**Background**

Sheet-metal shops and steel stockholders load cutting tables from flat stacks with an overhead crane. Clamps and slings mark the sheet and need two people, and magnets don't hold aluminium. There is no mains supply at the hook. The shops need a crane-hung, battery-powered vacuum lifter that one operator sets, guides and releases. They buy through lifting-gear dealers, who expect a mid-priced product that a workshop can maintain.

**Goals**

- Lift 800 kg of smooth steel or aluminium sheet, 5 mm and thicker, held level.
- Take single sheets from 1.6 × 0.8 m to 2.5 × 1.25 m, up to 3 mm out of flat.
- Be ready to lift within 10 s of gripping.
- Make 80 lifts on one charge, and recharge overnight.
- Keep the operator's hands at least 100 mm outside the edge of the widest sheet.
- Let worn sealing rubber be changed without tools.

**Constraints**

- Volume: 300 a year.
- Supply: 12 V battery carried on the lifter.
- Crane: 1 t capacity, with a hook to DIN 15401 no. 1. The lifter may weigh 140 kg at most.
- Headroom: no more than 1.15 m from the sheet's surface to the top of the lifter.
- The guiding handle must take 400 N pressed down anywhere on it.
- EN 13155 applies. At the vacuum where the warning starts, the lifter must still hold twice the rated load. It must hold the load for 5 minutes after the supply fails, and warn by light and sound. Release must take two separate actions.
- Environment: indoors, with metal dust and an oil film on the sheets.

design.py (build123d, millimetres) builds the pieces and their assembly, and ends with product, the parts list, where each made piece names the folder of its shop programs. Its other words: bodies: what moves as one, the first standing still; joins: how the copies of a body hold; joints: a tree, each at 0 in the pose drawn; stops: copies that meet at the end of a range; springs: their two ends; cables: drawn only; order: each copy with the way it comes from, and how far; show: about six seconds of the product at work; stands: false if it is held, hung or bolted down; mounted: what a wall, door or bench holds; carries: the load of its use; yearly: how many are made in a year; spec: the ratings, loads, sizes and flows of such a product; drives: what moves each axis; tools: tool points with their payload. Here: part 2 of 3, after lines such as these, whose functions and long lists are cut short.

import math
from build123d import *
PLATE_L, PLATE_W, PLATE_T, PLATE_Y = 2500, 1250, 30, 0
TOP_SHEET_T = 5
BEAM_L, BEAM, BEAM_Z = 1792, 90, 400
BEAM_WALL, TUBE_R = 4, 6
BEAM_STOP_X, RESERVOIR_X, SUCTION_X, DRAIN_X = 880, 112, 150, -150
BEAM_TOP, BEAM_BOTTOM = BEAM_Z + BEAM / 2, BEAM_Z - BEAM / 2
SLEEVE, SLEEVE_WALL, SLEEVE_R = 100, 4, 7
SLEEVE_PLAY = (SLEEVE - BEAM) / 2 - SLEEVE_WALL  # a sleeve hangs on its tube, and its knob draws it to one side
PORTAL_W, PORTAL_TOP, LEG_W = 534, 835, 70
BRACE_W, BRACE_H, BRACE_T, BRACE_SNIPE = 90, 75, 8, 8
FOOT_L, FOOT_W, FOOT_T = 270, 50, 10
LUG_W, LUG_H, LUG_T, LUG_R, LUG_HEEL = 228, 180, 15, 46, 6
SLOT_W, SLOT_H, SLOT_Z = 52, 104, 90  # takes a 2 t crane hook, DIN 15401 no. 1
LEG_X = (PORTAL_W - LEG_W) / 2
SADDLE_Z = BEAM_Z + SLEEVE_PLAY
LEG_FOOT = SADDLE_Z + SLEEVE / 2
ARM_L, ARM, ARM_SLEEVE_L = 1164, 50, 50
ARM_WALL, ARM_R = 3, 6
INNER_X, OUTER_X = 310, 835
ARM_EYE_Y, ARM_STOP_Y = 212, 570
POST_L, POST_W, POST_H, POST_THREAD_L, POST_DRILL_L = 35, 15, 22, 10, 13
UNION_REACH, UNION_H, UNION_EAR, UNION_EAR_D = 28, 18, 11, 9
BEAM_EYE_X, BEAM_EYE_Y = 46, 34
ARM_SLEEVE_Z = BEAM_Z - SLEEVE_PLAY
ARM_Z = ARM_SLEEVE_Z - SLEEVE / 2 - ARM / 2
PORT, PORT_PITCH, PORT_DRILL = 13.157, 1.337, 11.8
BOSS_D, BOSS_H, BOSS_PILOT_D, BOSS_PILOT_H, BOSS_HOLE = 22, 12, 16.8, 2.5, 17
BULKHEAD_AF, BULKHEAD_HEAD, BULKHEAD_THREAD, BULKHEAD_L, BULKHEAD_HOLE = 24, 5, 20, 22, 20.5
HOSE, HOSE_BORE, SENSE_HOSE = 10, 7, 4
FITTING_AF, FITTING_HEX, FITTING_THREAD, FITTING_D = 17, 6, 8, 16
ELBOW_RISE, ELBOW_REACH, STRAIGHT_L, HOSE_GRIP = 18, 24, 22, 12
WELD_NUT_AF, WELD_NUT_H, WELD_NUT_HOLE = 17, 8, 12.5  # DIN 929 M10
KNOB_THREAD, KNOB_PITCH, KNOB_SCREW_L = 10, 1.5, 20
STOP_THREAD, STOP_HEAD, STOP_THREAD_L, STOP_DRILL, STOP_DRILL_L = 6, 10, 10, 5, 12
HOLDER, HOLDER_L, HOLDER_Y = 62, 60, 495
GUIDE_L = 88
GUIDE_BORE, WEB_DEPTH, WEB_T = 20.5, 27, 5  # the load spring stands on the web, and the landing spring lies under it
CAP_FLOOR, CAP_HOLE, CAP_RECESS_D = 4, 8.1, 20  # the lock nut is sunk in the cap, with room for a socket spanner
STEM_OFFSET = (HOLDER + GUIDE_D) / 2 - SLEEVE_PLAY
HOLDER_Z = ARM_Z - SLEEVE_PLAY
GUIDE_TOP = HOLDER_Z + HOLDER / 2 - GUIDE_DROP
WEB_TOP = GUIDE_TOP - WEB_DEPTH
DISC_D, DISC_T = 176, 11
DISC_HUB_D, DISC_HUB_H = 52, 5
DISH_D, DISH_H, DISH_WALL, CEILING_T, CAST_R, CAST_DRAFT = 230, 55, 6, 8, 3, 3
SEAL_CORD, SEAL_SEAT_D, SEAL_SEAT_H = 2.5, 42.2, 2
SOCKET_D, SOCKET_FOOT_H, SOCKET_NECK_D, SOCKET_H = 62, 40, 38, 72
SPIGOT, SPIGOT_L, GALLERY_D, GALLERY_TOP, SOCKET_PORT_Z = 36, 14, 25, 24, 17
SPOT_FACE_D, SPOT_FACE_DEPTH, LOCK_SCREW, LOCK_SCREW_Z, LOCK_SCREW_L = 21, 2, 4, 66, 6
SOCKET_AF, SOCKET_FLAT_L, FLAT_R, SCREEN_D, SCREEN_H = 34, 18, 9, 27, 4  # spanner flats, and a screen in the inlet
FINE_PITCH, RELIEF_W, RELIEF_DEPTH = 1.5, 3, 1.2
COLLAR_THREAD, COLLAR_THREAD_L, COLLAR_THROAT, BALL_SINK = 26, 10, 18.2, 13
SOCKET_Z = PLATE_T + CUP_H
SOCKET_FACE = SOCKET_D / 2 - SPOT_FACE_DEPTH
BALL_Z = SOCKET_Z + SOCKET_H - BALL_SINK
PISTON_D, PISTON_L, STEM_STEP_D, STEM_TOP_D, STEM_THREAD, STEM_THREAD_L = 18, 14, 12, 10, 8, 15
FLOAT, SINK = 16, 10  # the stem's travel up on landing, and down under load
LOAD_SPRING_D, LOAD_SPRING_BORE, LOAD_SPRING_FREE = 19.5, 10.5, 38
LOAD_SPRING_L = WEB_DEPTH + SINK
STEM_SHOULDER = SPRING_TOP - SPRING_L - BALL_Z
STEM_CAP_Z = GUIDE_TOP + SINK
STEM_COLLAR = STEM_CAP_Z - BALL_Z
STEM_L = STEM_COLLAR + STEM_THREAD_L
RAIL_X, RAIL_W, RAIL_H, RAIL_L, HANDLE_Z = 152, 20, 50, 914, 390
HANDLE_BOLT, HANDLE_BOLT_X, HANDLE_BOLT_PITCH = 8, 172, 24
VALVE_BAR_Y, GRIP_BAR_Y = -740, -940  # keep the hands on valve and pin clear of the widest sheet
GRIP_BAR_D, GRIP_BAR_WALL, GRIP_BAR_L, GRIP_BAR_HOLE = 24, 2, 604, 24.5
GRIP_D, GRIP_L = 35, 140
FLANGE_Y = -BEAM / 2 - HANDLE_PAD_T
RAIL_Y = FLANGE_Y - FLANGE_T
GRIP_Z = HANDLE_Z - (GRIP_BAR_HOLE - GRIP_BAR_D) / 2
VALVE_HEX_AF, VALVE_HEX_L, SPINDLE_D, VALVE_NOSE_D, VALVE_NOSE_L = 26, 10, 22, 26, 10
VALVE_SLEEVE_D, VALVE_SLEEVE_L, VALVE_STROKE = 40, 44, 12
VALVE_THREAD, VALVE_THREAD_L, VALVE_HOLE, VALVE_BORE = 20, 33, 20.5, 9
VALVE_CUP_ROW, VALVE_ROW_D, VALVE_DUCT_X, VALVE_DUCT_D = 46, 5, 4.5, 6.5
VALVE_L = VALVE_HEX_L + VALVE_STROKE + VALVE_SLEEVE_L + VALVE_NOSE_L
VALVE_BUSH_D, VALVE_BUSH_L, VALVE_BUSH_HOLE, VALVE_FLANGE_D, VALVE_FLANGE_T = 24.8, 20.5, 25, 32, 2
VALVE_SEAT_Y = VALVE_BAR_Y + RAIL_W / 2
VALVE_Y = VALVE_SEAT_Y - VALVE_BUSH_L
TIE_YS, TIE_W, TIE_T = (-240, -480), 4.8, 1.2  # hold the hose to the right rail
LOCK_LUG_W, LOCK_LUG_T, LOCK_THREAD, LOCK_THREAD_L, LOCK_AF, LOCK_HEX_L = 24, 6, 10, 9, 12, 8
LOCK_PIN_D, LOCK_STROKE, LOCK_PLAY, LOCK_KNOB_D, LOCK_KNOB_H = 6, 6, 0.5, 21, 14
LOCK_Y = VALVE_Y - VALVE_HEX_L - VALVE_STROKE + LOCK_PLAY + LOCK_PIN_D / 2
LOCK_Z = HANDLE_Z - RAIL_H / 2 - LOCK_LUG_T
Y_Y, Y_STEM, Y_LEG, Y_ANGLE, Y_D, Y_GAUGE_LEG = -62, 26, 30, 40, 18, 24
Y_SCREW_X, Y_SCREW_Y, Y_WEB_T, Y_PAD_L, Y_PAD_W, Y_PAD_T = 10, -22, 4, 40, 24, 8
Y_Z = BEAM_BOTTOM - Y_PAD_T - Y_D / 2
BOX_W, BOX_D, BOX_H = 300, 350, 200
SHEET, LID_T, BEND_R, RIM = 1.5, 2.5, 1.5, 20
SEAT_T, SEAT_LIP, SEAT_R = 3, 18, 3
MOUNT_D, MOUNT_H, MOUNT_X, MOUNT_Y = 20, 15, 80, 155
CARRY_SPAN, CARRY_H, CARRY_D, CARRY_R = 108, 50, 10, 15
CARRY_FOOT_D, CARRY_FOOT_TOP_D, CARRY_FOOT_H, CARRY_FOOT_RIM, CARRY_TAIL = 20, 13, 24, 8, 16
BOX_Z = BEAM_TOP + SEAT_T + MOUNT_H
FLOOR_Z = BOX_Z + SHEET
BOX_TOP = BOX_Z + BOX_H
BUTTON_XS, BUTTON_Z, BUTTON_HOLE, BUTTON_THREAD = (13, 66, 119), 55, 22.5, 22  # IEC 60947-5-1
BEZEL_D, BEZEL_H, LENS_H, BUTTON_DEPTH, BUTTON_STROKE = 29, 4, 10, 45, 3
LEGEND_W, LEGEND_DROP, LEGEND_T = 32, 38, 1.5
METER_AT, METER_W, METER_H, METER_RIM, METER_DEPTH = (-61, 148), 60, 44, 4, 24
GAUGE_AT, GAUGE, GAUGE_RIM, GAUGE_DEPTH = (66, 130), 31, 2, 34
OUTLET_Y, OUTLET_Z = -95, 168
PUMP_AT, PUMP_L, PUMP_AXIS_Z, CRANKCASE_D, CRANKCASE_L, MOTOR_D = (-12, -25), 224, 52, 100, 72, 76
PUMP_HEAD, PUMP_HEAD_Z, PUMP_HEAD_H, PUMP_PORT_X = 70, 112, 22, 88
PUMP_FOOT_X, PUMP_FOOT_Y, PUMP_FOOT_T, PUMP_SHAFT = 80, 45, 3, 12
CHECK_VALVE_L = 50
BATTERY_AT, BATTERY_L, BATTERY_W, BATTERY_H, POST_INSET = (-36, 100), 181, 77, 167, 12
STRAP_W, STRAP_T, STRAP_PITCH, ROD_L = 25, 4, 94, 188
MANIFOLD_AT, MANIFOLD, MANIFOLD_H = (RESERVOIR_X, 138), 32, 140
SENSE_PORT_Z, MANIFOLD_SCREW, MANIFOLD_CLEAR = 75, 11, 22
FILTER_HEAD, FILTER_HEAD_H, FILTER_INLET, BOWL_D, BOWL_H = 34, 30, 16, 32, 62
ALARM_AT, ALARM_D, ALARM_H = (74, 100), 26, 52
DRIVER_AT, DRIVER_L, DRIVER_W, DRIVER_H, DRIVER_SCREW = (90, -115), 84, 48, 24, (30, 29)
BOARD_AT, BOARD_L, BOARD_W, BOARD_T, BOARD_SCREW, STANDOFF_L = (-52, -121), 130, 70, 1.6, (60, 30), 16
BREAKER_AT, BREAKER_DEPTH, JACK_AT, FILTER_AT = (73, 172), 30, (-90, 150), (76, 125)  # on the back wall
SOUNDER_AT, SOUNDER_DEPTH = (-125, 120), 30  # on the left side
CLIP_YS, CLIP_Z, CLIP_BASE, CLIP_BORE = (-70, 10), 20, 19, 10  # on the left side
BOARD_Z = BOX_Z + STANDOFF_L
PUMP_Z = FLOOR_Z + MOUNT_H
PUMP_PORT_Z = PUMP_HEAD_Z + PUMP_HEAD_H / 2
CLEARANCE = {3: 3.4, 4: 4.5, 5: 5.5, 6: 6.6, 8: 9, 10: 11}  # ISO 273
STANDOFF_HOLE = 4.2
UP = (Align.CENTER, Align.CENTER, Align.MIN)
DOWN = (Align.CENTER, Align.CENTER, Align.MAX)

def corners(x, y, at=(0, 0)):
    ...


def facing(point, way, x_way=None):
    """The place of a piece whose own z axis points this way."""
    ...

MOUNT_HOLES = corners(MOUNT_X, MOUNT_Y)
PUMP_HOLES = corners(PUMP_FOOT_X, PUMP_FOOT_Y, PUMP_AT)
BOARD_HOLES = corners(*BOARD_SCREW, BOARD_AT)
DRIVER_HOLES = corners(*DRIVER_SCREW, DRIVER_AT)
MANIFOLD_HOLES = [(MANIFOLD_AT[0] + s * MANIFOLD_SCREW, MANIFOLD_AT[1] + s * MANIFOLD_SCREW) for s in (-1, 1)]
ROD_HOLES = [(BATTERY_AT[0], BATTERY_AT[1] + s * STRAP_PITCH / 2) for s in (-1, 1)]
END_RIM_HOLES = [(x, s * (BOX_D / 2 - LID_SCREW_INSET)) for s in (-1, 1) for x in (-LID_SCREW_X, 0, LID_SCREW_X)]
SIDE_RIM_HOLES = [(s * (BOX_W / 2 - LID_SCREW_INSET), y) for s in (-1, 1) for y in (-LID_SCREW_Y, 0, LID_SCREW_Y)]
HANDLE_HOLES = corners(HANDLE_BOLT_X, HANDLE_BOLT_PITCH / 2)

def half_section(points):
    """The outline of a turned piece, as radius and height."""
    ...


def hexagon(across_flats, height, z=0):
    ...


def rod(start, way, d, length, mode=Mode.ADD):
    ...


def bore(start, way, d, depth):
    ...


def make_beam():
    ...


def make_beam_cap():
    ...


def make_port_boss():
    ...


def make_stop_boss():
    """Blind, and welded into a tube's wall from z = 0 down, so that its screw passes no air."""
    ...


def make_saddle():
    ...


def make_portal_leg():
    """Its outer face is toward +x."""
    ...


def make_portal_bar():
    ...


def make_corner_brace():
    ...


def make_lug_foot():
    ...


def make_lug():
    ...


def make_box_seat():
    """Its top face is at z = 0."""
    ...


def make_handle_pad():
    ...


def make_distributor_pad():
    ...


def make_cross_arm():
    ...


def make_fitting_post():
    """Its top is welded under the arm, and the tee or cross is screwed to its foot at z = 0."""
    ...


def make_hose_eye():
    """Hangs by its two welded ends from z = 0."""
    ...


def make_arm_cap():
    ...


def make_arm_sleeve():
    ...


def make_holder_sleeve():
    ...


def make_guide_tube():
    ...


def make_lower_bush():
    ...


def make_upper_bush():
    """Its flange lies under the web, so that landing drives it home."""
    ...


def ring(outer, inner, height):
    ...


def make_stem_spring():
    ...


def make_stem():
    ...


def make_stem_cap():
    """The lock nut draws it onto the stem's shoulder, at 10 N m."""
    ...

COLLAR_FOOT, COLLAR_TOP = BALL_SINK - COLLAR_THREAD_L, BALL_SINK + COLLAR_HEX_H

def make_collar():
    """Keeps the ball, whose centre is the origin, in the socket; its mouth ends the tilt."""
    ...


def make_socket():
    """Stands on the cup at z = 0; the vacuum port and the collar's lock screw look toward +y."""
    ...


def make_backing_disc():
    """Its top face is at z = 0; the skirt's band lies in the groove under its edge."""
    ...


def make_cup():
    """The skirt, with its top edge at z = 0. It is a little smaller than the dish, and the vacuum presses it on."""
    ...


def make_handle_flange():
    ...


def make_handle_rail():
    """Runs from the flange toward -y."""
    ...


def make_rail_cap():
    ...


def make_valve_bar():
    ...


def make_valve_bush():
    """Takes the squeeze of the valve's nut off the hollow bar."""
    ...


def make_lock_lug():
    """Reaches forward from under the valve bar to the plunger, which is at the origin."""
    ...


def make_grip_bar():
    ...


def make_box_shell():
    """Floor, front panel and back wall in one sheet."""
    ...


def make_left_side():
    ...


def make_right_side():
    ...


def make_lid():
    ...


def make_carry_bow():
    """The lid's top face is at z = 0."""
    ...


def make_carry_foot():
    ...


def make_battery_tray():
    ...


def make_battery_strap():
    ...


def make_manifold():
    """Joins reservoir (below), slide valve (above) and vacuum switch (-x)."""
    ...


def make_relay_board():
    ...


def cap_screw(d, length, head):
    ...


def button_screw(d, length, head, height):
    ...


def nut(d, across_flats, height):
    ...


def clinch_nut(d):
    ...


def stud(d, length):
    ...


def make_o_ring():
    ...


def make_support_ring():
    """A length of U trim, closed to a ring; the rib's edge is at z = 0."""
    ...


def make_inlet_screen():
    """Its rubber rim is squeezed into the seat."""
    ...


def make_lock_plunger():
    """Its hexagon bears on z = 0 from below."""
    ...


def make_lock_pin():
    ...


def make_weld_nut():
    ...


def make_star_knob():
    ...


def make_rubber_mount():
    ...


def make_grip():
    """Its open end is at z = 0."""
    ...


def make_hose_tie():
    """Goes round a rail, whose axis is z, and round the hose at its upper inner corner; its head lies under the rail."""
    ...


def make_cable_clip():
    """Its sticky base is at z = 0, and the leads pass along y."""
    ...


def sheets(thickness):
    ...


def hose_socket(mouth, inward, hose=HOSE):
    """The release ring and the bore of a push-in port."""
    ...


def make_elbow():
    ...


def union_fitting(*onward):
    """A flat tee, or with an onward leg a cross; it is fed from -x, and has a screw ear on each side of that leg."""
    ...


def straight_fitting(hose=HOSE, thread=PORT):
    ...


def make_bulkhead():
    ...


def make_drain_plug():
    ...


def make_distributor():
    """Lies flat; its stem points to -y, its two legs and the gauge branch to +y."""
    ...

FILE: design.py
def make_slide_valve():
    """Three ports: cups behind (-z), reservoir in front, and the vent under the sleeve's skirt. Their ducts pass each other."""
    nose = VALVE_L - VALVE_NOSE_L
    with BuildPart() as valve:
        hexagon(VALVE_HEX_AF, VALVE_HEX_L)
        Cylinder(SPINDLE_D / 2, VALVE_L, align=UP)
        rod((0, 0, nose), (0, 0, 1), VALVE_NOSE_D, VALVE_NOSE_L)
        chamfer(valve.edges().sort_by(Axis.Z)[-1], 2)
        Cylinder(VALVE_THREAD / 2, VALVE_THREAD_L, align=DOWN)
        for row, way, end in ((VALVE_CUP_ROW, -1, -VALVE_THREAD_L), (VALVE_CUP_ROW - VALVE_STROKE, 1, VALVE_L)):
            duct = way * VALVE_DUCT_X
            bore((0, 0, end), (0, 0, -way), HOSE, HOSE_GRIP)
            bore((0, 0, row + way * (VALVE_STROKE + 8)), (0, 0, way), VALVE_BORE, VALVE_L)
            bore((duct, 0, row - way * 4), (0, 0, way), VALVE_DUCT_D, VALVE_STROKE + 20)
            bore((duct, 0, row), (way, 0, 0), VALVE_ROW_D, SPINDLE_D)
            bore((duct, -SPINDLE_D, row), (0, 1, 0), VALVE_ROW_D, 2 * SPINDLE_D)
    return valve.part


def make_valve_sleeve():
    r, land, gallery, length = VALVE_SLEEVE_D / 2, SPINDLE_D / 2 + 0.04, SPINDLE_D / 2 + 3, VALVE_SLEEVE_L
    front = VALVE_CUP_ROW - VALVE_HEX_L - VALVE_STROKE + 3
    back = front - VALVE_STROKE - 6
    with BuildPart() as sleeve:
        revolve(half_section([
            (land, 0), (r - 0.5, 0), (r, 0.5), (r, length / 2), (r - 2, length / 2 + 2), (r - 2, length - 12), (r, length - 10),
            (r, length - 1.5), (r - 1.5, length), (land + 1.2, length), (land + 1.2, front + 6), (land, front + 6), (land, front),
            (gallery, front), (gallery, back), (land, back)]), Axis.Z)
    return sleeve.part


def make_pump():
    """Twin rocking-piston heads on one brushless motor; it stands on z = 0 and its ports look toward +y."""
    case_x = (PUMP_L - CRANKCASE_L) / 2
    with BuildPart() as pump:
        rod((-case_x, 0, PUMP_AXIS_Z), (1, 0, 0), MOTOR_D, 2 * case_x)
        for y in (-15, 15):
            rod((-case_x, y, PUMP_PORT_Z - 2), (1, 0, 0), 12, 2 * case_x)
        for side in (-1, 1):
            rod((side * PUMP_L / 2, 0, PUMP_AXIS_Z), (-side, 0, 0), CRANKCASE_D, CRANKCASE_L)
            with BuildSketch(Plane.XY.offset(PUMP_AXIS_Z)):
                with Locations((side * case_x, 0)):
                    RectangleRounded(PUMP_HEAD - 6, PUMP_HEAD - 6, 8)
            extrude(amount=PUMP_HEAD_Z - PUMP_AXIS_Z)
            with BuildSketch(Plane.XY.offset(PUMP_HEAD_Z)):
                with Locations((side * case_x, 0)):
                    RectangleRounded(PUMP_HEAD, PUMP_HEAD, 6)
            extrude(amount=PUMP_HEAD_H)
            with Locations((side * case_x, 0, PUMP_HEAD_Z + PUMP_HEAD_H)), GridLocations(0, 7, 1, 7):
                Box(PUMP_HEAD + 2, 3.5, 3, align=DOWN, mode=Mode.SUBTRACT)
            for x, y in corners(PUMP_HEAD / 2 - 6, PUMP_HEAD / 2 - 6, (side * case_x, 0)):
                rod((x, y, PUMP_HEAD_Z + PUMP_HEAD_H), (0, 0, 1), 8, 3)
            with BuildSketch():
                with Locations((side * PUMP_FOOT_X, 0)):
                    SlotOverall(2 * PUMP_FOOT_Y + MOUNT_D, MOUNT_D, rotation=90)
            extrude(amount=PUMP_FOOT_T)
            with Locations((side * PUMP_FOOT_X, 0, 0)):
                Box(MOUNT_D - 4, PUMP_FOOT_Y, 12, align=UP)
            bore((side * (PUMP_L / 2 - 3), 0, PUMP_AXIS_Z), (-side, 0, 0), CRANKCASE_D - 10, CRANKCASE_L - 14)
            with BuildSketch(Plane.YZ.offset(side * PUMP_L / 2)):
                with Locations((0, PUMP_AXIS_Z)), PolarLocations(30, 16):
                    SlotOverall(26, 5)
            extrude(amount=-side * 3, mode=Mode.SUBTRACT)
            bore((side * PUMP_PORT_X, PUMP_HEAD / 2, PUMP_PORT_Z), (0, -1, 0), PORT, BOSS_H)
        bore((-case_x, 0, PUMP_AXIS_Z), (1, 0, 0), PUMP_SHAFT + 0.06, 2 * case_x)
        bore((-MOTOR_D / 2, 0, PUMP_AXIS_Z), (1, 0, 0), MOTOR_D / 2 + 4, MOTOR_D)
        for x, y in corners(PUMP_FOOT_X, PUMP_FOOT_Y):
            bore((x, y, 0), (0, 0, 1), CLEARANCE[6], PUMP_FOOT_T)
    return pump.part


def make_pump_rotor():
    """Shaft, magnet drum, and an eccentric and a fan at each end; along z."""
    with BuildPart() as rotor:
        Cylinder(PUMP_SHAFT / 2, PUMP_L - 12)
        Cylinder(MOTOR_D / 4 + 1, MOTOR_D - 0.2)
        for side in (-1, 1):
            with Locations((side * 4, 0, side * (PUMP_L - CRANKCASE_L) / 2)):
                Cylinder(16, 12)
            with Locations((0, 0, side * (PUMP_L / 2 - 13))):
                Cylinder(13, 12)
                with PolarLocations(25, 7):
                    Box(30, 2, 12, rotation=(35, 0, 0))
    return rotor.part


def make_check_valve():
    with BuildPart() as valve:
        hexagon(FITTING_AF, CHECK_VALVE_L - 18)
        Cylinder(FITTING_D / 2, CHECK_VALVE_L, align=UP)
        Cylinder(PORT / 2, FITTING_THREAD, align=DOWN)
        hose_socket((0, 0, CHECK_VALVE_L), (0, 0, -1))
        Hole(HOSE_BORE / 2)
    return valve.part


def make_silencer():
    with BuildPart() as silencer:
        hexagon(FITTING_AF, FITTING_HEX)
        Cylinder(PORT / 2, FITTING_THREAD, align=DOWN)
        with Locations((0, 0, FITTING_HEX)):
            Cone(7.5, 5, 22, align=UP)
        bore((0, 0, -FITTING_THREAD), (0, 0, 1), HOSE_BORE, 30)
    return silencer.part


FILTER_L = FITTING_HEX + FILTER_HEAD + FILTER_INLET


def make_filter_head():
    """Its bowl hangs toward +x."""
    middle = FITTING_HEX + FILTER_HEAD / 2
    with BuildPart() as head:
        hexagon(FITTING_AF, FITTING_HEX)
        Cylinder(PORT / 2, FITTING_THREAD, align=DOWN)
        Cylinder(FITTING_D / 2, FILTER_L, align=UP)
        with Locations((0, 0, middle)):
            Box(FILTER_HEAD_H, FILTER_HEAD, FILTER_HEAD)
        rod((0, 0, middle), (1, 0, 0), 14, BOWL_H - 8)
        hose_socket((0, 0, FILTER_L), (0, 0, -1))
        bore((0, 0, -FITTING_THREAD), (0, 0, 1), HOSE_BORE, FITTING_THREAD + middle + 3)
        bore((0, 0, middle), (1, 0, 0), HOSE_BORE + 1, BOWL_H)
        bore((0, 0, FILTER_L), (0, 0, -1), HOSE_BORE, FILTER_L - middle - 8)
        bore((0, 0, middle + 11), (1, 0, 0), 5, FILTER_HEAD_H)
    return head.part


def make_filter_bowl():
    with BuildPart() as bowl:
        Cylinder(BOWL_D / 2, BOWL_H, align=DOWN)
        fillet(bowl.edges().sort_by(Axis.Z)[0], 6)
        offset(amount=-2, openings=bowl.faces().sort_by(Axis.Z)[-1])
    return bowl.part


# ---- Bought: electrics. A panel part's flange stands on z = 0, and its body lies below.

def make_battery():
    with BuildPart() as battery:
        with BuildSketch():
            RectangleRounded(BATTERY_L, BATTERY_W, 4)
        extrude(amount=BATTERY_H)
        for side in (-1, 1):
            x, y = side * (BATTERY_L / 2 - POST_INSET), POST_INSET - BATTERY_W / 2
            with Locations((x, y, BATTERY_H)):
                Box(2 * POST_INSET, 2 * POST_INSET, 12, align=DOWN, mode=Mode.SUBTRACT)
            rod((x, y, BATTERY_H - 12), (0, 0, 1), 12, 6)
    return battery.part


def make_pump_driver():
    with BuildPart() as driver:
        Box(DRIVER_L, 2 * DRIVER_SCREW[1] + 9, 2, align=UP)
        Box(DRIVER_L, DRIVER_W, DRIVER_H, align=UP)
        with Locations((0, 0, DRIVER_H)), GridLocations(0, 5, 1, 9):
            Box(DRIVER_L, 2.5, 3, align=DOWN, mode=Mode.SUBTRACT)
        with Locations(corners(*DRIVER_SCREW)):
            Hole(CLEARANCE[4] / 2)
    return driver.part


def make_alarm_switch():
    with BuildPart() as switch:
        hexagon(ALARM_D - 4, 10)
        Cylinder(PORT / 2, FITTING_THREAD, align=DOWN)
        rod((0, 0, 10), (0, 0, 1), ALARM_D, ALARM_H - 10)
        chamfer(switch.edges().sort_by(Axis.Z)[-1], 4)
        bore((0, 0, -FITTING_THREAD), (0, 0, 1), 3, 16)
    return switch.part


def make_legend_plate():
    with BuildPart() as plate:
        with BuildSketch():
            with Locations((0, (LEGEND_W / 2 - LEGEND_DROP) / 2)):
                RectangleRounded(LEGEND_W, LEGEND_DROP + LEGEND_W / 2, LEGEND_W / 2 - 2)
            Circle(BUTTON_HOLE / 2, mode=Mode.SUBTRACT)
        extrude(amount=LEGEND_T)
    return plate.part


def panel_unit(lens):
    with BuildPart() as unit:
        Cylinder(BEZEL_D / 2, BEZEL_H + lens, align=UP)
        fillet(unit.edges().sort_by(Axis.Z)[-1], 4 if lens else 1)
        Cylinder(BUTTON_THREAD / 2, 16, align=DOWN)
        Cylinder(BUTTON_THREAD / 2 - 1, BUTTON_DEPTH, align=DOWN)
        if not lens:
            bore((0, 0, BEZEL_H), (0, 0, -1), 14.1, BUTTON_STROKE + 12)
    return unit.part


def make_sounder():
    with BuildPart() as sounder:
        Cylinder(BEZEL_D / 2, BEZEL_H, align=UP)
        fillet(sounder.edges().sort_by(Axis.Z)[-1], 1)
        Cylinder(BUTTON_THREAD / 2, 16, align=DOWN)
        Cylinder(BUTTON_THREAD / 2 - 1, SOUNDER_DEPTH, align=DOWN)
        with Locations((0, 0, BEZEL_H)), PolarLocations(6, 6):
            Hole(2, depth=BEZEL_H)
    return sounder.part


def make_button_cap():
    with BuildPart() as cap:
        Cylinder(BEZEL_D / 2, LENS_H - BUTTON_STROKE, align=UP)
        fillet(cap.edges().sort_by(Axis.Z)[-1], 4)
        Cylinder(14 / 2, BUTTON_STROKE + 12, align=DOWN)
    return cap.part


def snap_in_case(w, h, rim, proud, depth):
    """A panel instrument with a sprung catch on each side, and a recess for its window."""
    with BuildPart() as case:
        with BuildSketch():
            RectangleRounded(w + 2 * rim, h + 2 * rim, 2)
        extrude(amount=proud)
        Box(w, h, depth, align=DOWN)
        for side in (-1, 1):
            with Locations((side * w / 2, 0, -SHEET)):
                Box(7, 12, 18, align=DOWN, mode=Mode.SUBTRACT)
            with BuildSketch(Plane.XZ):
                Polygon(*[(side * (w / 2 + x), -SHEET - z) for x, z in ((-0.4, 0), (0.8, 0), (0, 6), (0, 19), (-1.2, 19), (-1.2, 0))][::side], align=None)
            extrude(amount=5, both=True)
        with Locations((0, 0, proud)):
            Box(w - 1, h - 1, 1, align=DOWN, mode=Mode.SUBTRACT)
    return case.part


def window(w, h):
    with BuildPart() as pane:
        Box(w - 1, h - 1, 1, align=DOWN)
    return pane.part


def make_breaker():
    with BuildPart() as breaker:
        Box(28, 15, BREAKER_DEPTH, align=DOWN)
        Cylinder(12 / 2, 10, align=UP)
        Cylinder(3.5, 15, align=UP)
        with Locations((-8, 0, -BREAKER_DEPTH), (8, 0, -BREAKER_DEPTH)):
            Box(6.3, 0.8, 8, align=DOWN)
    return breaker.part


def make_charge_socket():
    with BuildPart() as socket:
        Cylinder(5, 2, align=UP)
        Cylinder(4, 8, align=DOWN)
        Cylinder(3.25, 13, align=DOWN)
        bore((0, 0, 2), (0, 0, -1), 5.5, 9)
    return socket.part


# ---- Places. The right-hand arms are the left-hand ones turned round.

X, Y, Z = Vector(1, 0, 0), Vector(0, 1, 0), Vector(0, 0, 1)
ARM_XS = (-OUTER_X, -INNER_X, INNER_X, OUTER_X)
SIDES = (-1, 1)
ARMS = [(x, 1 if x > 0 else -1) for x in ARM_XS]
STATIONS = [(x, side, end) for x, side in ARMS for end in SIDES]
STEMS = [(x + side * STEM_OFFSET, end * HOLDER_Y, end) for x, side, end in STATIONS]
ARM_BOTTOM = ARM_Z - ARM / 2
POST_Z = ARM_BOTTOM - POST_H
LINE_Z = POST_Z - UNION_H / 2
INNER_FEED, OUTER_FEED = INNER_X + UNION_EAR, OUTER_X + UNION_EAR
FRONT_Y, BACK_Y = -BOX_D / 2, BOX_D / 2
LID_Z = BOX_TOP + LID_T
STRAP_Z = FLOOR_Z + SHEET + BATTERY_H
METER_PROUD, GAUGE_PROUD = 3, 5
PUMP_INLET = Vector(PUMP_AT[0] + PUMP_PORT_X, PUMP_AT[1] + PUMP_HEAD / 2, PUMP_Z + PUMP_PORT_Z)
FILTER_PORT = Vector(FILTER_AT[0], BACK_Y + BULKHEAD_HEAD, BOX_Z + FILTER_AT[1])
FILTER_OUTLET = FILTER_PORT - Y * (BULKHEAD_HEAD + BULKHEAD_L)
SOUNDER = Vector(-BOX_W / 2, SOUNDER_AT[0], BOX_Z + SOUNDER_AT[1])


def on_panel(x, z, proud=0):
    return facing((x, FRONT_Y - proud, BOX_Z + z), -Y, X)


if __name__ == "__main__":
    beam_cap, arm_cap, rail_cap, boss = make_beam_cap(), make_arm_cap(), make_rail_cap(), make_port_boss()
    saddle, leg, brace, rail, grip = make_saddle(), make_portal_leg(), make_corner_brace(), make_handle_rail(), make_grip()
    arm, arm_sleeve, holder, guide = make_cross_arm(), make_arm_sleeve(), make_holder_sleeve(), make_guide_tube()
    lower_bush, upper_bush, spring = make_lower_bush(), make_upper_bush(), make_stem_spring()
    load_spring, support_ring, screen = ring(LOAD_SPRING_D, LOAD_SPRING_BORE, LOAD_SPRING_L), make_support_ring(), make_inlet_screen()
    stem, stem_cap, collar, socket = make_stem(), make_stem_cap(), make_collar(), make_socket()
    disc, cup, o_ring, weld_nut, knob = make_backing_disc(), make_cup(), make_o_ring(), make_weld_nut(), make_star_knob()
    elbow, tee, cross, straight = make_elbow(), union_fitting(), union_fitting(X), straight_fitting()
    mount, carry_foot = make_rubber_mount(), make_carry_foot()
    fitting_post, hose_eye, stop_boss = make_fitting_post(), make_hose_eye(), make_stop_boss()
    bulkhead, bulkhead_nut, hose_tie, cable_clip = make_bulkhead(), nut(BULKHEAD_THREAD, 30, 10), make_hose_tie(), make_cable_clip()
    stop_screw, union_screw, lock_screw, cap_nut = cap_screw(STOP_THREAD, 8, STOP_HEAD), cap_screw(4, 25, 7), stud(LOCK_SCREW, LOCK_SCREW_L), nut(STEM_THREAD, 13, 9.2)
    handle_bolt, small_bolt, seat_screw = cap_screw(HANDLE_BOLT, 20, 13), cap_screw(4, 10, 7), button_screw(6, 10, 10.5, 3.3)
    m3_screw, m4_screw, m6_screw = button_screw(3, 6, 5.6, 2.4), button_screw(4, 8, 7.6, 2.2), button_screw(6, 8, 10.5, 3.3)
    m5_nut, m5_lock_nut, m6_lock_nut, m10_nut, ring_nut = nut(5, 8, 4.7), nut(5, 8, 6.2), nut(6, 10, 7), nut(10, 16, 11.4), nut(BUTTON_THREAD, 26, 7)
    m4_clinch, m5_clinch, m6_clinch = clinch_nut(4), clinch_nut(5), clinch_nut(6)
    standoff, battery_rod, legend, lamp = ring(STANDOFF_HOLE, 3, STANDOFF_L), stud(5, ROD_L), make_legend_plate(), panel_unit(LENS_H)
    stop_places = [(s * BEAM_STOP_X, 0, BEAM_BOTTOM + BEAM_WALL - ARM_WALL) for s in SIDES] + [(x, end * ARM_STOP_Y, ARM_BOTTOM) for x, _, end in STATIONS]
    cup_ports = [facing((x, y - end * SOCKET_FACE, SOCKET_Z + SOCKET_PORT_Z), Y * -end, Z) for x, y, end in STEMS]
    pump_place = Pos(*PUMP_AT, PUMP_Z)

    assembly = Compound(children=[
        Pos(0, 0, BEAM_Z) * make_beam(),  # Beam-1
        *[facing((s * BEAM_L / 2, 0, BEAM_Z), X * s, Y) * beam_cap for s in SIDES],  # Beam cap
        *[Pos(s * LEG_X, 0, SADDLE_Z) * saddle for s in SIDES],  # Saddle
        *[facing((s * LEG_X, 0, LEG_FOOT), Z, X * s) * leg for s in SIDES],  # Portal leg
        Pos(0, 0, PORTAL_TOP - BEAM / 2) * make_portal_bar(),  # Portal bar-1
        *[facing((s * (LEG_X - LEG_W / 2), s * BRACE_T / 2, PORTAL_TOP - BEAM), Y * -s, X * -s) * brace for s in SIDES],  # Corner brace
        Pos(0, 0, PORTAL_TOP) * make_lug_foot(),  # Lug foot-1
        facing((0, LUG_T / 2, PORTAL_TOP + FOOT_T), -Y, X) * make_lug(),  # Lug-1
        Pos(0, 0, BEAM_TOP + SEAT_T) * make_box_seat(),  # Box seat-1
        facing((0, -BEAM / 2, HANDLE_Z), -Y, X) * make_handle_pad(),  # Handle pad-1
        Pos(0, Y_SCREW_Y, BEAM_BOTTOM - Y_PAD_T) * make_distributor_pad(),  # Distributor pad-1
        *[Pos(x, 0, ARM_Z) * arm for x in ARM_XS],  # Cross arm
        *[facing((x, end * ARM_L / 2, ARM_Z), Y * end, X) * arm_cap for x, _, end in STATIONS],  # Arm cap
        *[facing((x, side * SLEEVE_PLAY, ARM_SLEEVE_Z), Z, X * -side) * arm_sleeve for x, side in ARMS],  # Arm sleeve
        *[Pos(x, 0, POST_Z) * fitting_post for x in ARM_XS],  # Fitting post
        *[Pos(x, end * ARM_EYE_Y, ARM_BOTTOM) * hose_eye for x, _, end in STATIONS],  # Hose eye
        *[Pos(s * BEAM_EYE_X, BEAM_EYE_Y, BEAM_BOTTOM) * hose_eye for s in SIDES],  # Hose eye
        facing((RESERVOIR_X, BEAM / 2, BEAM_Z), Y, X) * boss,  # Port boss-1
        facing((DRAIN_X, 0, BEAM_BOTTOM), -Z, X) * boss,  # Port boss-2
        facing((SUCTION_X, BEAM / 2, BEAM_Z), Y, X) * boss,  # Port boss-3
        facing((DRAIN_X, 0, BEAM_BOTTOM - BOSS_H), -Z, X) * make_drain_plug(),  # Drain plug-1
        *[facing((x - side * SLEEVE_PLAY, end * HOLDER_Y, HOLDER_Z), Z, X * -side) * holder for x, side, end in STATIONS],  # Holder sleeve
        *[Pos(x, y, GUIDE_TOP) * guide for x, y, _ in STEMS],  # Guide tube
        *[facing((x - side * (HOLDER / 2 + SLEEVE_PLAY), end * HOLDER_Y, HOLDER_Z), X * -side, Y) * weld_nut for x, side, end in STATIONS],  # Weld nut
        *[facing((x, side * (SLEEVE / 2 + SLEEVE_PLAY), ARM_SLEEVE_Z), Y * side, Z) * weld_nut for x, side in ARMS],  # Weld nut
        *[facing((x - side * (ARM / 2 + KNOB_SCREW_L), end * HOLDER_Y, HOLDER_Z), X * -side, Y) * knob for x, side, end in STATIONS],  # Star knob
        *[facing((x, side * (BEAM / 2 + KNOB_SCREW_L), ARM_SLEEVE_Z), Y * side, X) * knob for x, side in ARMS],  # Star knob
        *[facing(at, -Z, X) * stop_boss for at in stop_places],  # Stop boss
        *[facing(at, -Z, X) * stop_screw for at in stop_places],  # Stop screw
        *[Pos(x, y, GUIDE_TOP - GUIDE_L) * lower_bush for x, y, _ in STEMS],  # Lower bush
        *[Pos(x, y, WEB_TOP - WEB_T) * upper_bush for x, y, _ in STEMS],  # Upper bush
        *[Pos(x, y, WEB_TOP) * load_spring for x, y, _ in STEMS],  # Load spring
        *[Pos(x, y, BALL_Z + STEM_SHOULDER) * spring for x, y, _ in STEMS],  # Stem spring
        *[Pos(x, y, BALL_Z) * stem for x, y, _ in STEMS],  # Stem
        *[Pos(x, y, STEM_CAP_Z) * stem_cap for x, y, _ in STEMS],  # Stem cap
        *[Pos(x, y, STEM_CAP_Z + CAP_FLOOR) * cap_nut for x, y, _ in STEMS],  # Cap nut
        *[Pos(x, y, BALL_Z) * collar for x, y, _ in STEMS],  # Collar
        *[facing((x, y, SOCKET_Z), Z, X * -end) * socket for x, y, end in STEMS],  # Socket
        *[facing((x, y - end * (COLLAR_THREAD / 2 + LOCK_SCREW_L), SOCKET_Z + LOCK_SCREW_Z), Y * -end, X) * lock_screw for x, y, end in STEMS],  # Lock screw
        *[Pos(x, y, SOCKET_Z - SEAL_SEAT_H / 2) * o_ring for x, y, _ in STEMS],  # O-ring
        *[Pos(x, y, SOCKET_Z) * disc for x, y, _ in STEMS],  # Backing disc
        *[Pos(x, y, SOCKET_Z - DISC_T) * cup for x, y, _ in STEMS],  # Cup
        *[Pos(x, y, SOCKET_Z - DISH_H) * support_ring for x, y, _ in STEMS],  # Support ring
        *[Pos(x, y, SOCKET_Z - SPIGOT_L) * screen for x, y, _ in STEMS],  # Inlet screen
        facing((BOX_W / 2 + BULKHEAD_HEAD, OUTLET_Y, BOX_Z + OUTLET_Z), X, -Z) * elbow,  # Elbow-1
        facing((*MANIFOLD_AT, FLOOR_Z + MANIFOLD_H), Z, -Y) * elbow,  # Elbow-2
        facing((BOX_W / 2 - BULKHEAD_L, OUTLET_Y, BOX_Z + OUTLET_Z), -X, Y) * elbow,  # Elbow-3
        *[place * elbow for place in cup_ports],  # Elbow
        *[facing((s * OUTER_FEED, 0, LINE_Z), Z, X * s) * tee for s in SIDES],  # Tee
        *[facing((s * INNER_FEED, 0, LINE_Z), Z, X * s) * cross for s in SIDES],  # Cross
        *[facing((x, end * UNION_EAR, POST_Z - UNION_H), -Z, X) * union_screw for x, _, end in STATIONS],  # Fitting screw
        Pos(0, Y_Y, Y_Z) * make_distributor(),  # Distributor-1
        *[facing((s * Y_SCREW_X, Y_SCREW_Y, Y_Z + Y_D / 2 - Y_WEB_T), -Z, X) * small_bolt for s in SIDES],  # Distributor screw
        facing((RESERVOIR_X, BEAM / 2 + BOSS_H, BEAM_Z), Y, X) * straight,  # Straight fitting-1
        facing((*MANIFOLD_AT, FLOOR_Z), -Z, X) * straight,  # Straight fitting-2
        facing((SUCTION_X, BEAM / 2 + BOSS_H, BEAM_Z), Y, X) * straight,  # Straight fitting-3
        facing(FILTER_OUTLET, -Y, X) * straight,  # Straight fitting-4
        facing((0, FLANGE_Y, HANDLE_Z), -Y, X) * make_handle_flange(),  # Handle flange-1
        *[Pos(s * RAIL_X, RAIL_Y, HANDLE_Z) * rail for s in SIDES],  # Handle rail
        *[facing((s * RAIL_X, RAIL_Y - RAIL_L, HANDLE_Z), -Y, X) * rail_cap for s in SIDES],  # Rail cap
        Pos(0, VALVE_BAR_Y, HANDLE_Z) * make_valve_bar(),  # Valve bar-1
        facing((0, VALVE_SEAT_Y, HANDLE_Z), -Y, X) * make_valve_bush(),  # Valve bush-1
        *[facing((RAIL_X, y, HANDLE_Z), -Y, X) * hose_tie for y in TIE_YS],  # Hose tie
        facing((-GRIP_BAR_L / 2, GRIP_BAR_Y, GRIP_Z), X, Y) * make_grip_bar(),  # Grip bar-1
        *[facing((s * (GRIP_BAR_L / 2 - GRIP_L), GRIP_BAR_Y, GRIP_Z), X * s, Y) * grip for s in SIDES],  # Grip
        *[facing((x, RAIL_Y, HANDLE_Z + z), -Y, X) * handle_bolt for x, z in HANDLE_HOLES],  # Handle bolt

        facing((0, VALVE_Y, HANDLE_Z), -Y, X) * make_slide_valve(),  # Slide valve-1
        facing((0, VALVE_Y - VALVE_HEX_L - VALVE_STROKE, HANDLE_Z), -Y, X) * make_valve_sleeve(),  # Valve sleeve-1
        facing((0, VALVE_SEAT_Y + VALVE_FLANGE_T, HANDLE_Z), Y, X) * nut(VALVE_THREAD, 30, 10),  # Valve nut-1
        Pos(0, LOCK_Y, LOCK_Z) * make_lock_lug(),  # Lock lug-1
        Pos(0, LOCK_Y, LOCK_Z) * make_lock_plunger(),  # Lock plunger-1
        Pos(0, LOCK_Y, LOCK_Z) * make_lock_pin(),  # Lock pin-1
        Pos(0, 0, BOX_Z) * make_box_shell(),  # Box shell-1
        Pos(-BOX_W / 2, 0, BOX_Z) * make_left_side(),  # Left side-1
        Pos(BOX_W / 2, 0, BOX_Z) * make_right_side(),  # Right side-1
        Pos(0, 0, BOX_TOP) * make_lid(),  # Lid-1
        Pos(0, 0, LID_Z) * make_carry_bow(),  # Carry bow-1
        *[Pos(s * CARRY_SPAN / 2, 0, LID_Z) * carry_foot for s in SIDES],  # Carry foot
        *[facing((s * CARRY_SPAN / 2, 0, BOX_TOP), -Z, X) * m10_nut for s in SIDES],  # Carry nut
        *[Pos(x, y, LID_Z) * m4_screw for x, y in END_RIM_HOLES + SIDE_RIM_HOLES],  # M4 screw
        *[Pos(x, y, FLOOR_Z + 2) * m4_screw for x, y in DRIVER_HOLES],  # M4 screw
        *[facing((x, y, BOX_Z), -Z, X) * m4_screw for x, y in MANIFOLD_HOLES],  # M4 screw
        *[facing((x, y, BOX_TOP - SHEET), -Z, X) * m4_clinch for x, y in END_RIM_HOLES + SIDE_RIM_HOLES],  # M4 clinch nut
        *[facing((x, y, BOX_Z), -Z, X) * m4_clinch for x, y in DRIVER_HOLES],  # M4 clinch nut
        *[facing((x, y, BOX_Z), -Z, X) * m5_clinch for x, y in ROD_HOLES],  # M5 clinch nut
        *[Pos(x, y, FLOOR_Z) * m6_clinch for x, y in MOUNT_HOLES],  # M6 clinch nut
        *[Pos(x, y, BOX_Z - MOUNT_H) * mount for x, y in MOUNT_HOLES],  # Rubber mount
        *[Pos(x, y, FLOOR_Z) * mount for x, y in PUMP_HOLES],  # Rubber mount
        *[facing((x, y, BEAM_TOP), -Z, X) * seat_screw for x, y in MOUNT_HOLES],  # Seat screw
        *[facing((x, y, BOX_Z), -Z, X) * m6_screw for x, y in PUMP_HOLES],  # M6 screw
        pump_place * make_pump(),  # Pump-1
        pump_place * facing((0, 0, PUMP_AXIS_Z), X, Y) * make_pump_rotor(),  # Pump rotor-1
        *[Pos(x, y, PUMP_Z + PUMP_FOOT_T) * m6_lock_nut for x, y in PUMP_HOLES],  # Pump nut
        facing(PUMP_INLET, Y, X) * make_check_valve(),  # Check valve-1
        facing(PUMP_INLET - X * 2 * PUMP_PORT_X, Y, X) * make_silencer(),  # Silencer-1
        Pos(*DRIVER_AT, FLOOR_Z) * make_pump_driver(),  # Pump driver-1
        Pos(*MANIFOLD_AT, FLOOR_Z) * make_manifold(),  # Manifold-1
        facing(FILTER_PORT, Y, -Z) * make_filter_head(),  # Filter head-1
        Pos(FILTER_PORT + Y * (FITTING_HEX + FILTER_HEAD / 2) - Z * FILTER_HEAD_H / 2) * make_filter_bowl(),  # Filter bowl-1
        facing((MANIFOLD_AT[0] - MANIFOLD / 2, MANIFOLD_AT[1], FLOOR_Z + SENSE_PORT_Z), -X, Y) * straight_fitting(SENSE_HOSE, 5),  # Gauge fitting-1
        facing((BOX_W / 2, OUTLET_Y, BOX_Z + OUTLET_Z), X, Y) * bulkhead,  # Bulkhead-1
        facing((*ALARM_AT, BOX_Z), -Z, Y) * bulkhead,  # Bulkhead-2
        facing(FILTER_PORT - Y * BULKHEAD_HEAD, Y, Z) * bulkhead,  # Bulkhead-3
        facing((BOX_W / 2 - SHEET, OUTLET_Y, BOX_Z + OUTLET_Z), -X, Y) * bulkhead_nut,  # Bulkhead nut-1
        facing((*ALARM_AT, FLOOR_Z), Z, Y) * bulkhead_nut,  # Bulkhead nut-2
        facing(FILTER_PORT - Y * (BULKHEAD_HEAD + SHEET), -Y, Z) * bulkhead_nut,  # Bulkhead nut-3
        Pos(*ALARM_AT, BOX_Z + BULKHEAD_L) * make_alarm_switch(),  # Alarm switch-1
        facing((*ALARM_AT, BOX_Z - BULKHEAD_HEAD), -Z, X) * straight_fitting(SENSE_HOSE),  # Alarm fitting-1
        *[facing((SHEET - BOX_W / 2, y, BOX_Z + CLIP_Z), X, -Z) * cable_clip for y in CLIP_YS],  # Cable clip
        Pos(*BATTERY_AT, FLOOR_Z) * make_battery_tray(),  # Battery tray-1
        Pos(*BATTERY_AT, FLOOR_Z + SHEET) * make_battery(),  # Battery-1
        Pos(*BATTERY_AT, STRAP_Z) * make_battery_strap(),  # Battery strap-1
        *[Pos(x, y, BOX_Z - 4 + ROD_L) * battery_rod for x, y in ROD_HOLES],  # Battery rod
        *[Pos(x, y, FLOOR_Z) * m5_nut for x, y in ROD_HOLES],  # Rod nut
        *[Pos(x, y, STRAP_Z + STRAP_T) * m5_lock_nut for x, y in ROD_HOLES],  # Strap nut
        Pos(*BOARD_AT, BOARD_Z) * make_relay_board(),  # Relay board-1
        *[Pos(x, y, BOX_Z) * standoff for x, y in BOARD_HOLES],  # Standoff
        *[Pos(x, y, BOARD_Z + BOARD_T) * m3_screw for x, y in BOARD_HOLES],  # Board screw
        on_panel(*METER_AT) * snap_in_case(METER_W, METER_H, METER_RIM, METER_PROUD, METER_DEPTH),  # Voltmeter-1
        on_panel(*METER_AT, METER_PROUD) * window(METER_W, METER_H),  # Voltmeter window-1
        on_panel(*GAUGE_AT) * snap_in_case(GAUGE, GAUGE, GAUGE_RIM, GAUGE_PROUD, GAUGE_DEPTH),  # Vacuum switch-1
        on_panel(*GAUGE_AT, GAUGE_PROUD) * window(GAUGE, GAUGE),  # Vacuum switch window-1
        *[on_panel(x, BUTTON_Z) * legend for x in BUTTON_XS],  # Legend plate
        on_panel(BUTTON_XS[0], BUTTON_Z, LEGEND_T) * lamp,  # Green lamp-1
        on_panel(BUTTON_XS[1], BUTTON_Z, LEGEND_T) * lamp,  # Red lamp-1
        on_panel(BUTTON_XS[2], BUTTON_Z, LEGEND_T) * panel_unit(0),  # Power button-1
        on_panel(BUTTON_XS[2], BUTTON_Z, LEGEND_T + BEZEL_H + BUTTON_STROKE) * make_button_cap(),  # Button cap-1
        *[facing((x, FRONT_Y + SHEET, BOX_Z + BUTTON_Z), Y, X) * ring_nut for x in BUTTON_XS],  # Ring nut
        facing(SOUNDER + X * SHEET, X, Y) * ring_nut,  # Ring nut-4
        facing(SOUNDER, -X, Y) * make_sounder(),  # Sounder-1
        facing((BREAKER_AT[0], BACK_Y - SHEET, BOX_Z + BREAKER_AT[1]), Y, X) * make_breaker(),  # Breaker-1
        facing((BREAKER_AT[0], BACK_Y, BOX_Z + BREAKER_AT[1]), Y, X) * nut(12, 18, 6),  # Breaker nut-1
        facing((JACK_AT[0], BACK_Y, BOX_Z + JACK_AT[1]), Y, X) * make_charge_socket(),  # Charge socket-1
        facing((JACK_AT[0], BACK_Y - SHEET, BOX_Z + JACK_AT[1]), -Y, X) * nut(8, 13, 4),  # Socket nut-1
        Pos(0, PLATE_Y, PLATE_T - TOP_SHEET_T) * sheets(TOP_SHEET_T),  # Top sheet-1
        Pos(0, PLATE_Y, 0) * sheets(PLATE_T - TOP_SHEET_T),  # Sheet pack-1
    ])


# ---- The product

WHITE, BLACK = "#f1f1ef paint", "#1c1c1c plastic"
BLUE = "#1f4fb0 plastic"
STEEL = "mild steel S235"
FRAME_STEEL = "structural steel S355"  # the weldments that the load hangs on, and the root of the handle
EIGHT = range(1, 9)


def made(name, material, finish, **more):
    return {name: {"folder": name.lower().replace(" ", "_"), "material": material, "finish": finish, **more}}


def bought(name, sold_as, finish=None, material=None, grams=None, threads=None, **more):
    given = {"finish": finish, "material": material, "grams": grams, "threads": threads}
    return {name: {"bought": sold_as, **{k: v for k, v in given.items() if v}, **more}}


def thread(male, d, pitch, start, end):
    start, end = ([0, 0, p] if isinstance(p, (int, float)) else list(p) for p in (start, end))
    return {"male": male, "d": d, "pitch": pitch, "from": start, "to": end}


def copies(name, *numbers):
    return [f"{name}-{n}" for n in numbers]


def put(names, way=None, travel=None):
    names = [names] if isinstance(names, str) else list(names)
    return {"put": names, "from": list(way), "travel": travel} if way else {"put": names}


def lower(names, *moves):
    """Comes down through the open top of the box, and then makes these moves in reverse."""
    return {**put(names), "path": [list(move) for move in (*moves, Z * (BOX_H + 20))]}


def through_end(name, way):
    """Goes in through a tube's open end, and drops into its hole."""
    return {**put(name), "path": [list(Z * 2 * BEAM_WALL), list(way * 40)]}


def group(name, steps, way, travel):
    return [{"group": name, "steps": steps}, put("@" + name, way, travel)]


MALE_PORT = [thread(True, PORT, PORT_PITCH, 0, -FITTING_THREAD)]
PANEL_THREAD = [thread(True, BUTTON_THREAD, FINE_PITCH, 0, -16)]
PUMP = "oil-free twin-head vacuum pump 12 V 100 W, 70 L/min, -90 kPa, brushless motor"
SLIDE_VALVE = "3/2 hand slide valve, bulkhead M20x1, 10 mm push-in, NBR O-rings"
PLUNGER = "spring-return index plunger M10x1, 6 mm pin, 6 mm stroke"
FILTER = "vacuum filter G1/4 with clear bowl"
VOLTMETER = "snap-in digital panel voltmeter 12 V"
VACUUM_SWITCH = "snap-in digital vacuum switch 12 V, NPN, on at -76 kPa, off at -82 kPa, 4 mm push-in"
BUTTON = "latching push button switch 22 mm, 2 pole, 24 V 5 A"

pieces = {}
for entry in [
    *[made(name, FRAME_STEEL, WHITE) for name in (
        "Lug", "Lug foot", "Portal bar", "Portal leg", "Saddle", "Beam", "Arm sleeve", "Cross arm", "Holder sleeve", "Guide tube",
        "Handle pad", "Handle flange", "Handle rail")],
    *[made(name, STEEL, WHITE) for name in (
        "Beam cap", "Corner brace", "Box seat", "Distributor pad", "Port boss", "Stop boss", "Arm cap", "Fitting post",
        "Hose eye", "Rail cap", "Valve bar", "Valve bush", "Lock lug", "Grip bar")],
    *[made(name, "steel DC01", WHITE) for name in ("Box shell", "Left side", "Right side", "Lid", "Battery tray")],
    made("Lower bush", "phosphor bronze", "phosphor bronze"),
    made("Upper bush", "phosphor bronze", "phosphor bronze"),
    made("Stem spring", "spring steel", "blackened steel"),
    made("Stem", "steel C45", "zinc steel", threads=[thread(True, STEM_THREAD, 1.25, STEM_COLLAR + CAP_FLOOR - 1, STEM_L)]),
    made("Stem cap", "free-cutting steel 11SMnPb30", "zinc steel"),
    made("Collar", "free-cutting steel 11SMnPb30", "zinc steel", threads=[thread(True, COLLAR_THREAD, FINE_PITCH, COLLAR_FOOT, BALL_SINK - RELIEF_W)]),
    made("Socket", "brass C360", "brass", threads=[
        thread(False, COLLAR_THREAD, FINE_PITCH, SOCKET_H, SOCKET_H - BALL_SINK), thread(True, SPIGOT, FINE_PITCH, -SPIGOT_L, -SEAL_SEAT_H - RELIEF_W)]),
    made("Backing disc", "aluminium A356", "#1e1e1e paint", threads=[thread(False, SPIGOT, FINE_PITCH, -SEAL_SEAT_H, -DISC_T - DISC_HUB_H)]),
    made("Cup", "rubber NBR", "black rubber"),
    made("Carry bow", "stainless steel 304", "stainless steel 304", threads=[
        thread(True, CARRY_D, 1.5, (s * CARRY_SPAN / 2, 0, -CARRY_TAIL), (s * CARRY_SPAN / 2, 0, CARRY_FOOT_H)) for s in SIDES]),
    made("Carry foot", "aluminium 6061-T6", "#1e1e1e paint", threads=[thread(False, CARRY_D, 1.5, 0, CARRY_FOOT_H)]),
    made("Battery strap", STEEL, "zinc steel"),
    made("Manifold", "aluminium 6061-T6", "aluminium 6061-T6"),
    made("Relay board", "FR4", "green plastic"),
    bought("Weld nut", "DIN 929 M10 weld nut", WHITE, STEEL, 11, [thread(False, KNOB_THREAD, KNOB_PITCH, -1, WELD_NUT_H)]),
    bought("Star knob", "star knob screw 45 mm, M10x20", "chrome", "stainless steel 304", 85, [thread(True, KNOB_THREAD, KNOB_PITCH, 0, -KNOB_SCREW_L)]),
    bought("Drain plug", "DIN 908 G1/4 screw plug with captive seal", "brass", "brass C360", 16, [thread(True, PORT, PORT_PITCH, 0, -BOSS_H)]),
    bought("Lock screw", "ISO4026 M4x6"), bought("Seat screw", "ISO7380 M6x10"), bought("Bulkhead nut", "ISO4035 M20x1.5"),
    bought("Stop screw", "ISO4762 M6x8"), bought("Cap nut", "ISO7040 M8"), bought("O-ring", "ORING 36x2.5", material="rubber NBR"),
    bought("Handle bolt", "ISO4762 M8x20", "blackened steel"), bought("Distributor screw", "ISO4762 M4x10"), bought("Valve nut", "ISO4035 M20x1"),
    bought("Fitting screw", "ISO4762 M4x25"),
    bought("Load spring", f"die spring ISO 10243 heavy 20 x 10 x {LOAD_SPRING_FREE}, 129 N/mm", "zinc steel", "spring steel", 36),
    bought("Support ring", "U edge trim for a 4 mm edge, 330 long", "black rubber", "rubber NBR", 22),
    bought("Inlet screen", f"press-in mesh screen with rubber rim, for a {SCREEN_D} mm seat", "black rubber", "rubber NBR", 3),
    bought("Lock plunger", PLUNGER, "stainless steel 304", "stainless steel 303", 12, [thread(True, LOCK_THREAD, 1, 0, LOCK_THREAD_L)]),
    bought("Lock pin", PLUNGER, "stainless steel 304", "stainless steel 303", 28),
    bought("Carry nut", "ISO7040 M10"), bought("M4 screw", "ISO7380 M4x8"), bought("M6 screw", "ISO7380 M6x8"), bought("Board screw", "ISO7045 M3x6"),
    bought("M4 clinch nut", "CLINCH M4"), bought("M5 clinch nut", "CLINCH M5"), bought("M6 clinch nut", "CLINCH M6"), bought("Standoff", "STANDOFF M3x16"),
    bought("Pump nut", "ISO7040 M6"), bought("Rod nut", "ISO4032 M5"), bought("Strap nut", "ISO7040 M5"), bought("Battery rod", f"ROD M5x{ROD_L}"),
    bought("Breaker nut", "ISO4035 M12x1"), bought("Socket nut", "ISO4035 M8x1"), bought("Charge socket", "JACK 5.5x2.1"),
    bought("Rubber mount", "anti-vibration mount 20 x 15, M6 male and female", "black rubber", "rubber NR", 16,
           [thread(True, 6, 1, MOUNT_H, MOUNT_H + 12), thread(False, 6, 1, 0, 8)]),
    bought("Grip", "rubber hand grip for 24 mm tube", "black rubber", "rubber NBR", 80),
    bought("Elbow", "push-in elbow G1/4 to 10 mm", BLUE, "PBT-GF30", 28, MALE_PORT),
    bought("Tee", "push-in union tee 10 mm with screw ears", BLUE, "PBT-GF30", 24),
    bought("Cross", "push-in union cross 10 mm with screw ears", BLUE, "PBT-GF30", 31),
    bought("Straight fitting", "push-in fitting G1/4 to 10 mm", "chrome", "brass C360", 22, MALE_PORT),
    bought("Gauge fitting", "push-in fitting M5 to 4 mm", "chrome", "brass C360", 6, [thread(True, 5, 0.8, 0, -4)]),
    bought("Alarm fitting", "push-in fitting G1/4 to 4 mm", "chrome", "brass C360", 18, MALE_PORT),
    bought("Bulkhead", "bulkhead coupling G1/4 female, M20x1.5", "chrome", "brass C360", 48, [
        thread(True, BULKHEAD_THREAD, FINE_PITCH, 0, -BULKHEAD_L), thread(False, PORT, PORT_PITCH, BULKHEAD_HEAD, -BULKHEAD_L)]),
    bought("Hose tie", "cable tie 4.8 x 200", "white plastic", "PA6", 1), bought("Cable clip", "self-adhesive cable clip 10 mm", "white plastic", "PA6", 2),
    bought("Distributor", "push-in Y distributor, 3 x 10 mm and 1 x 4 mm", "#c9ccd0 plastic", "PBT-GF30", 32),
    bought("Slide valve", SLIDE_VALVE, "chrome", "brass C360", 230, [thread(True, VALVE_THREAD, 1, 0, -VALVE_THREAD_L)]),
    bought("Valve sleeve", SLIDE_VALVE, "#2f6fc4 paint", "aluminium 6061-T6", 80),
    bought("Pump", PUMP, "aluminium A380", "aluminium A380", 4300, [
        thread(False, PORT, PORT_PITCH, (s * PUMP_PORT_X, PUMP_HEAD / 2, PUMP_PORT_Z), (s * PUMP_PORT_X, PUMP_HEAD / 2 - BOSS_H, PUMP_PORT_Z)) for s in SIDES]),
    bought("Pump rotor", PUMP, "blackened steel", "steel C45", 900),
    bought("Check valve", "non-return valve G1/4 to 10 mm push-in", "brass", "brass C360", 55, MALE_PORT),
    bought("Silencer", "sintered silencer G1/4", "phosphor bronze", "sintered bronze", 18, MALE_PORT),
    bought("Filter head", FILTER, BLACK, "PBT-GF30", 70, MALE_PORT), bought("Filter bowl", FILTER, "clear", "PC", 15),
    bought("Pump driver", "brushless motor driver 12 V 15 A", "aluminium 6061-T6", "aluminium 6061-T6", 180),
    bought("Alarm switch", "two-point vacuum switch G1/4, closes at -10 kPa, changeover at -60 kPa, 24 V 3 A", BLACK, "PA6-GF30", 70, MALE_PORT),
    bought("Sounder", "panel sounder 22 mm, steady and pulsed tone, 6 to 16 V 20 mA, 95 dB at 1 m", "white plastic", "ABS", 25, PANEL_THREAD),
    bought("Battery", "sealed lead-acid battery 12 V 20 Ah", "#2b2d30 plastic", "ABS", 5900),
    bought("Voltmeter", VOLTMETER, "white plastic", "ABS", 40), bought("Voltmeter window", VOLTMETER, "#111214 plastic", "PC", 3),
    bought("Vacuum switch", VACUUM_SWITCH, "#2b2d30 plastic", "ABS", 45), bought("Vacuum switch window", VACUUM_SWITCH, "#23262e plastic", "PC", 1),
    bought("Legend plate", "legend plate for 22 mm units", "#9b9da0 plastic", "ABS", 2),
    bought("Green lamp", "pilot lamp 22 mm, green LED, 12 V 20 mA", "#17782f plastic", "PC", 20, PANEL_THREAD),
    bought("Red lamp", "pilot lamp 22 mm, red LED, 12 V 20 mA", "#c2262c plastic", "PC", 20, PANEL_THREAD),
    bought("Power button", BUTTON, "#6d1218 plastic", "PC", 30, PANEL_THREAD), bought("Button cap", BUTTON, "#6d1218 plastic", "PC", 4),
    bought("Ring nut", "ring nut M22x1.5 for 22 mm units", BLACK, "PA6", 2, [thread(False, BUTTON_THREAD, FINE_PITCH, 0, 7)]),
    bought("Breaker", "push-to-reset circuit breaker 15 A, 32 V", BLACK, "bakelite", 18, [thread(True, 12, 1, 0, 10)]),
    bought("Top sheet", "aluminium sheet 2500 x 1250 x 5", "#a3a8b2 paint", "aluminium 6061-T6", prop=True),
    bought("Sheet pack", "pack of five aluminium sheets 2500 x 1250 x 5", "#a3a8b2 paint", "aluminium 6061-T6", prop=True),
]:
    pieces.update(entry)

# MIG welds in the frame, the arms, the holders and the handle; TIG on the guide tubes and the box; the weld nuts are projection welded,
#   the battery tray spot welded. The reservoir is leak tested before coating. Weld beads are left out
# Each socket, and each screw in a tapped hole but the knobs, is set with medium threadlocker, which has no join here
joins = [[a, b, "weld"] for a, b in [
    *[(name, "Beam-1") for name in ("Beam cap-1", "Beam cap-2", "Saddle-1", "Saddle-2", "Box seat-1", "Handle pad-1", "Distributor pad-1",
                                    "Port boss-3", "Hose eye-9", "Hose eye-10")],
    *[pair for n in (1, 2) for pair in (
        (f"Portal leg-{n}", f"Saddle-{n}"), (f"Portal leg-{n}", "Portal bar-1"), (f"Corner brace-{n}", f"Portal leg-{n}"),
        (f"Corner brace-{n}", "Portal bar-1"), (f"Port boss-{n}", "Beam-1"), (f"Stop boss-{n}", "Beam-1"),
        (f"Handle rail-{n}", "Handle flange-1"), (f"Rail cap-{n}", f"Handle rail-{n}"),
        ("Valve bar-1", f"Handle rail-{n}"), ("Grip bar-1", f"Handle rail-{n}"))],
    ("Lug foot-1", "Portal bar-1"), ("Lug-1", "Lug foot-1"), ("Left side-1", "Box shell-1"), ("Right side-1", "Box shell-1"),
    ("Battery tray-1", "Box shell-1"), ("Valve bush-1", "Valve bar-1"), ("Lock lug-1", "Valve bar-1")]]
joins += [[name, "Handle rail-2", "tie"] for name in copies("Hose tie", 1, 2)]
joins += [[name, "Left side-1", "glue"] for name in copies("Cable clip", 1, 2)]
joins += [[name, "Grip bar-1", "press"] for name in copies("Grip", 1, 2)]
joins += [[name, "Box shell-1", "press"] for name in copies("M4 clinch nut", *range(1, 7), *range(13, 17)) + copies("M5 clinch nut", 1, 2)
          + copies("M6 clinch nut", 1, 2, 3, 4) + copies("Standoff", 1, 2, 3, 4)]
joins += [[f"M4 clinch nut-{n}", "Left side-1" if n < 10 else "Right side-1", "press"] for n in range(7, 13)]
for name in ("Voltmeter", "Vacuum switch"):  # each is sold with its window fixed in it
    joins += [[f"{name}-1", "Box shell-1", "snap"], [f"{name} window-1", f"{name}-1", "glue"]]

HOIST = 500
bodies = {"pack": ["Sheet pack-1"], "sheet": ["Top sheet-1"], "frame": [], "valve sleeve": ["Valve sleeve-1"], "button": ["Button cap-1"],
          "lock pin": ["Lock pin-1"], "pump rotor": ["Pump rotor-1"]}
joints = [
    {"name": "lift sheet", "type": "slide", "on": "pack", "moves": "sheet", "at": [0, 0, PLATE_T], "axis": [0, 0, 1], "range": [0, HOIST], "loose": True},
    {"name": "hoist", "type": "slide", "on": "sheet", "moves": "frame", "at": [0, 0, PORTAL_TOP + FOOT_T + SLOT_Z], "axis": [0, 0, 1],
     "range": [-FLOAT, HOIST], "after": {f"stem {n}": FLOAT for n in EIGHT}, "loose": True},
    {"name": "grip", "type": "slide", "on": "frame", "moves": "valve sleeve", "at": [0, VALVE_Y - VALVE_L / 2, HANDLE_Z], "axis": [0, 1, 0],
     "range": [0, VALVE_STROKE], "after": {"release lock": LOCK_STROKE}, "holds_by": ["Lock pin-1", "Valve sleeve-1"]},
    {"name": "release lock", "type": "slide", "on": "frame", "moves": "lock pin", "at": [0, LOCK_Y, LOCK_Z], "axis": [0, 0, -1],
     "range": [0, LOCK_STROKE], "holds_by": ["Lock pin-1", "Lock plunger-1"]},
    {"name": "power", "type": "slide", "on": "frame", "moves": "button", "at": [BUTTON_XS[2], FRONT_Y, BOX_Z + BUTTON_Z], "axis": [0, 1, 0],
     "range": [0, BUTTON_STROKE], "holds_by": ["Button cap-1", "Power button-1"]},
    {"name": "pump", "type": "hinge", "on": "frame", "moves": "pump rotor", "at": [*PUMP_AT, PUMP_Z + PUMP_AXIS_Z], "axis": [1, 0, 0]}]
stops = [{"joint": "grip", "at": at, "between": ["Valve sleeve-1", "Slide valve-1"]} for at in (0, VALVE_STROKE)]
springs, arm_steps = [], {}
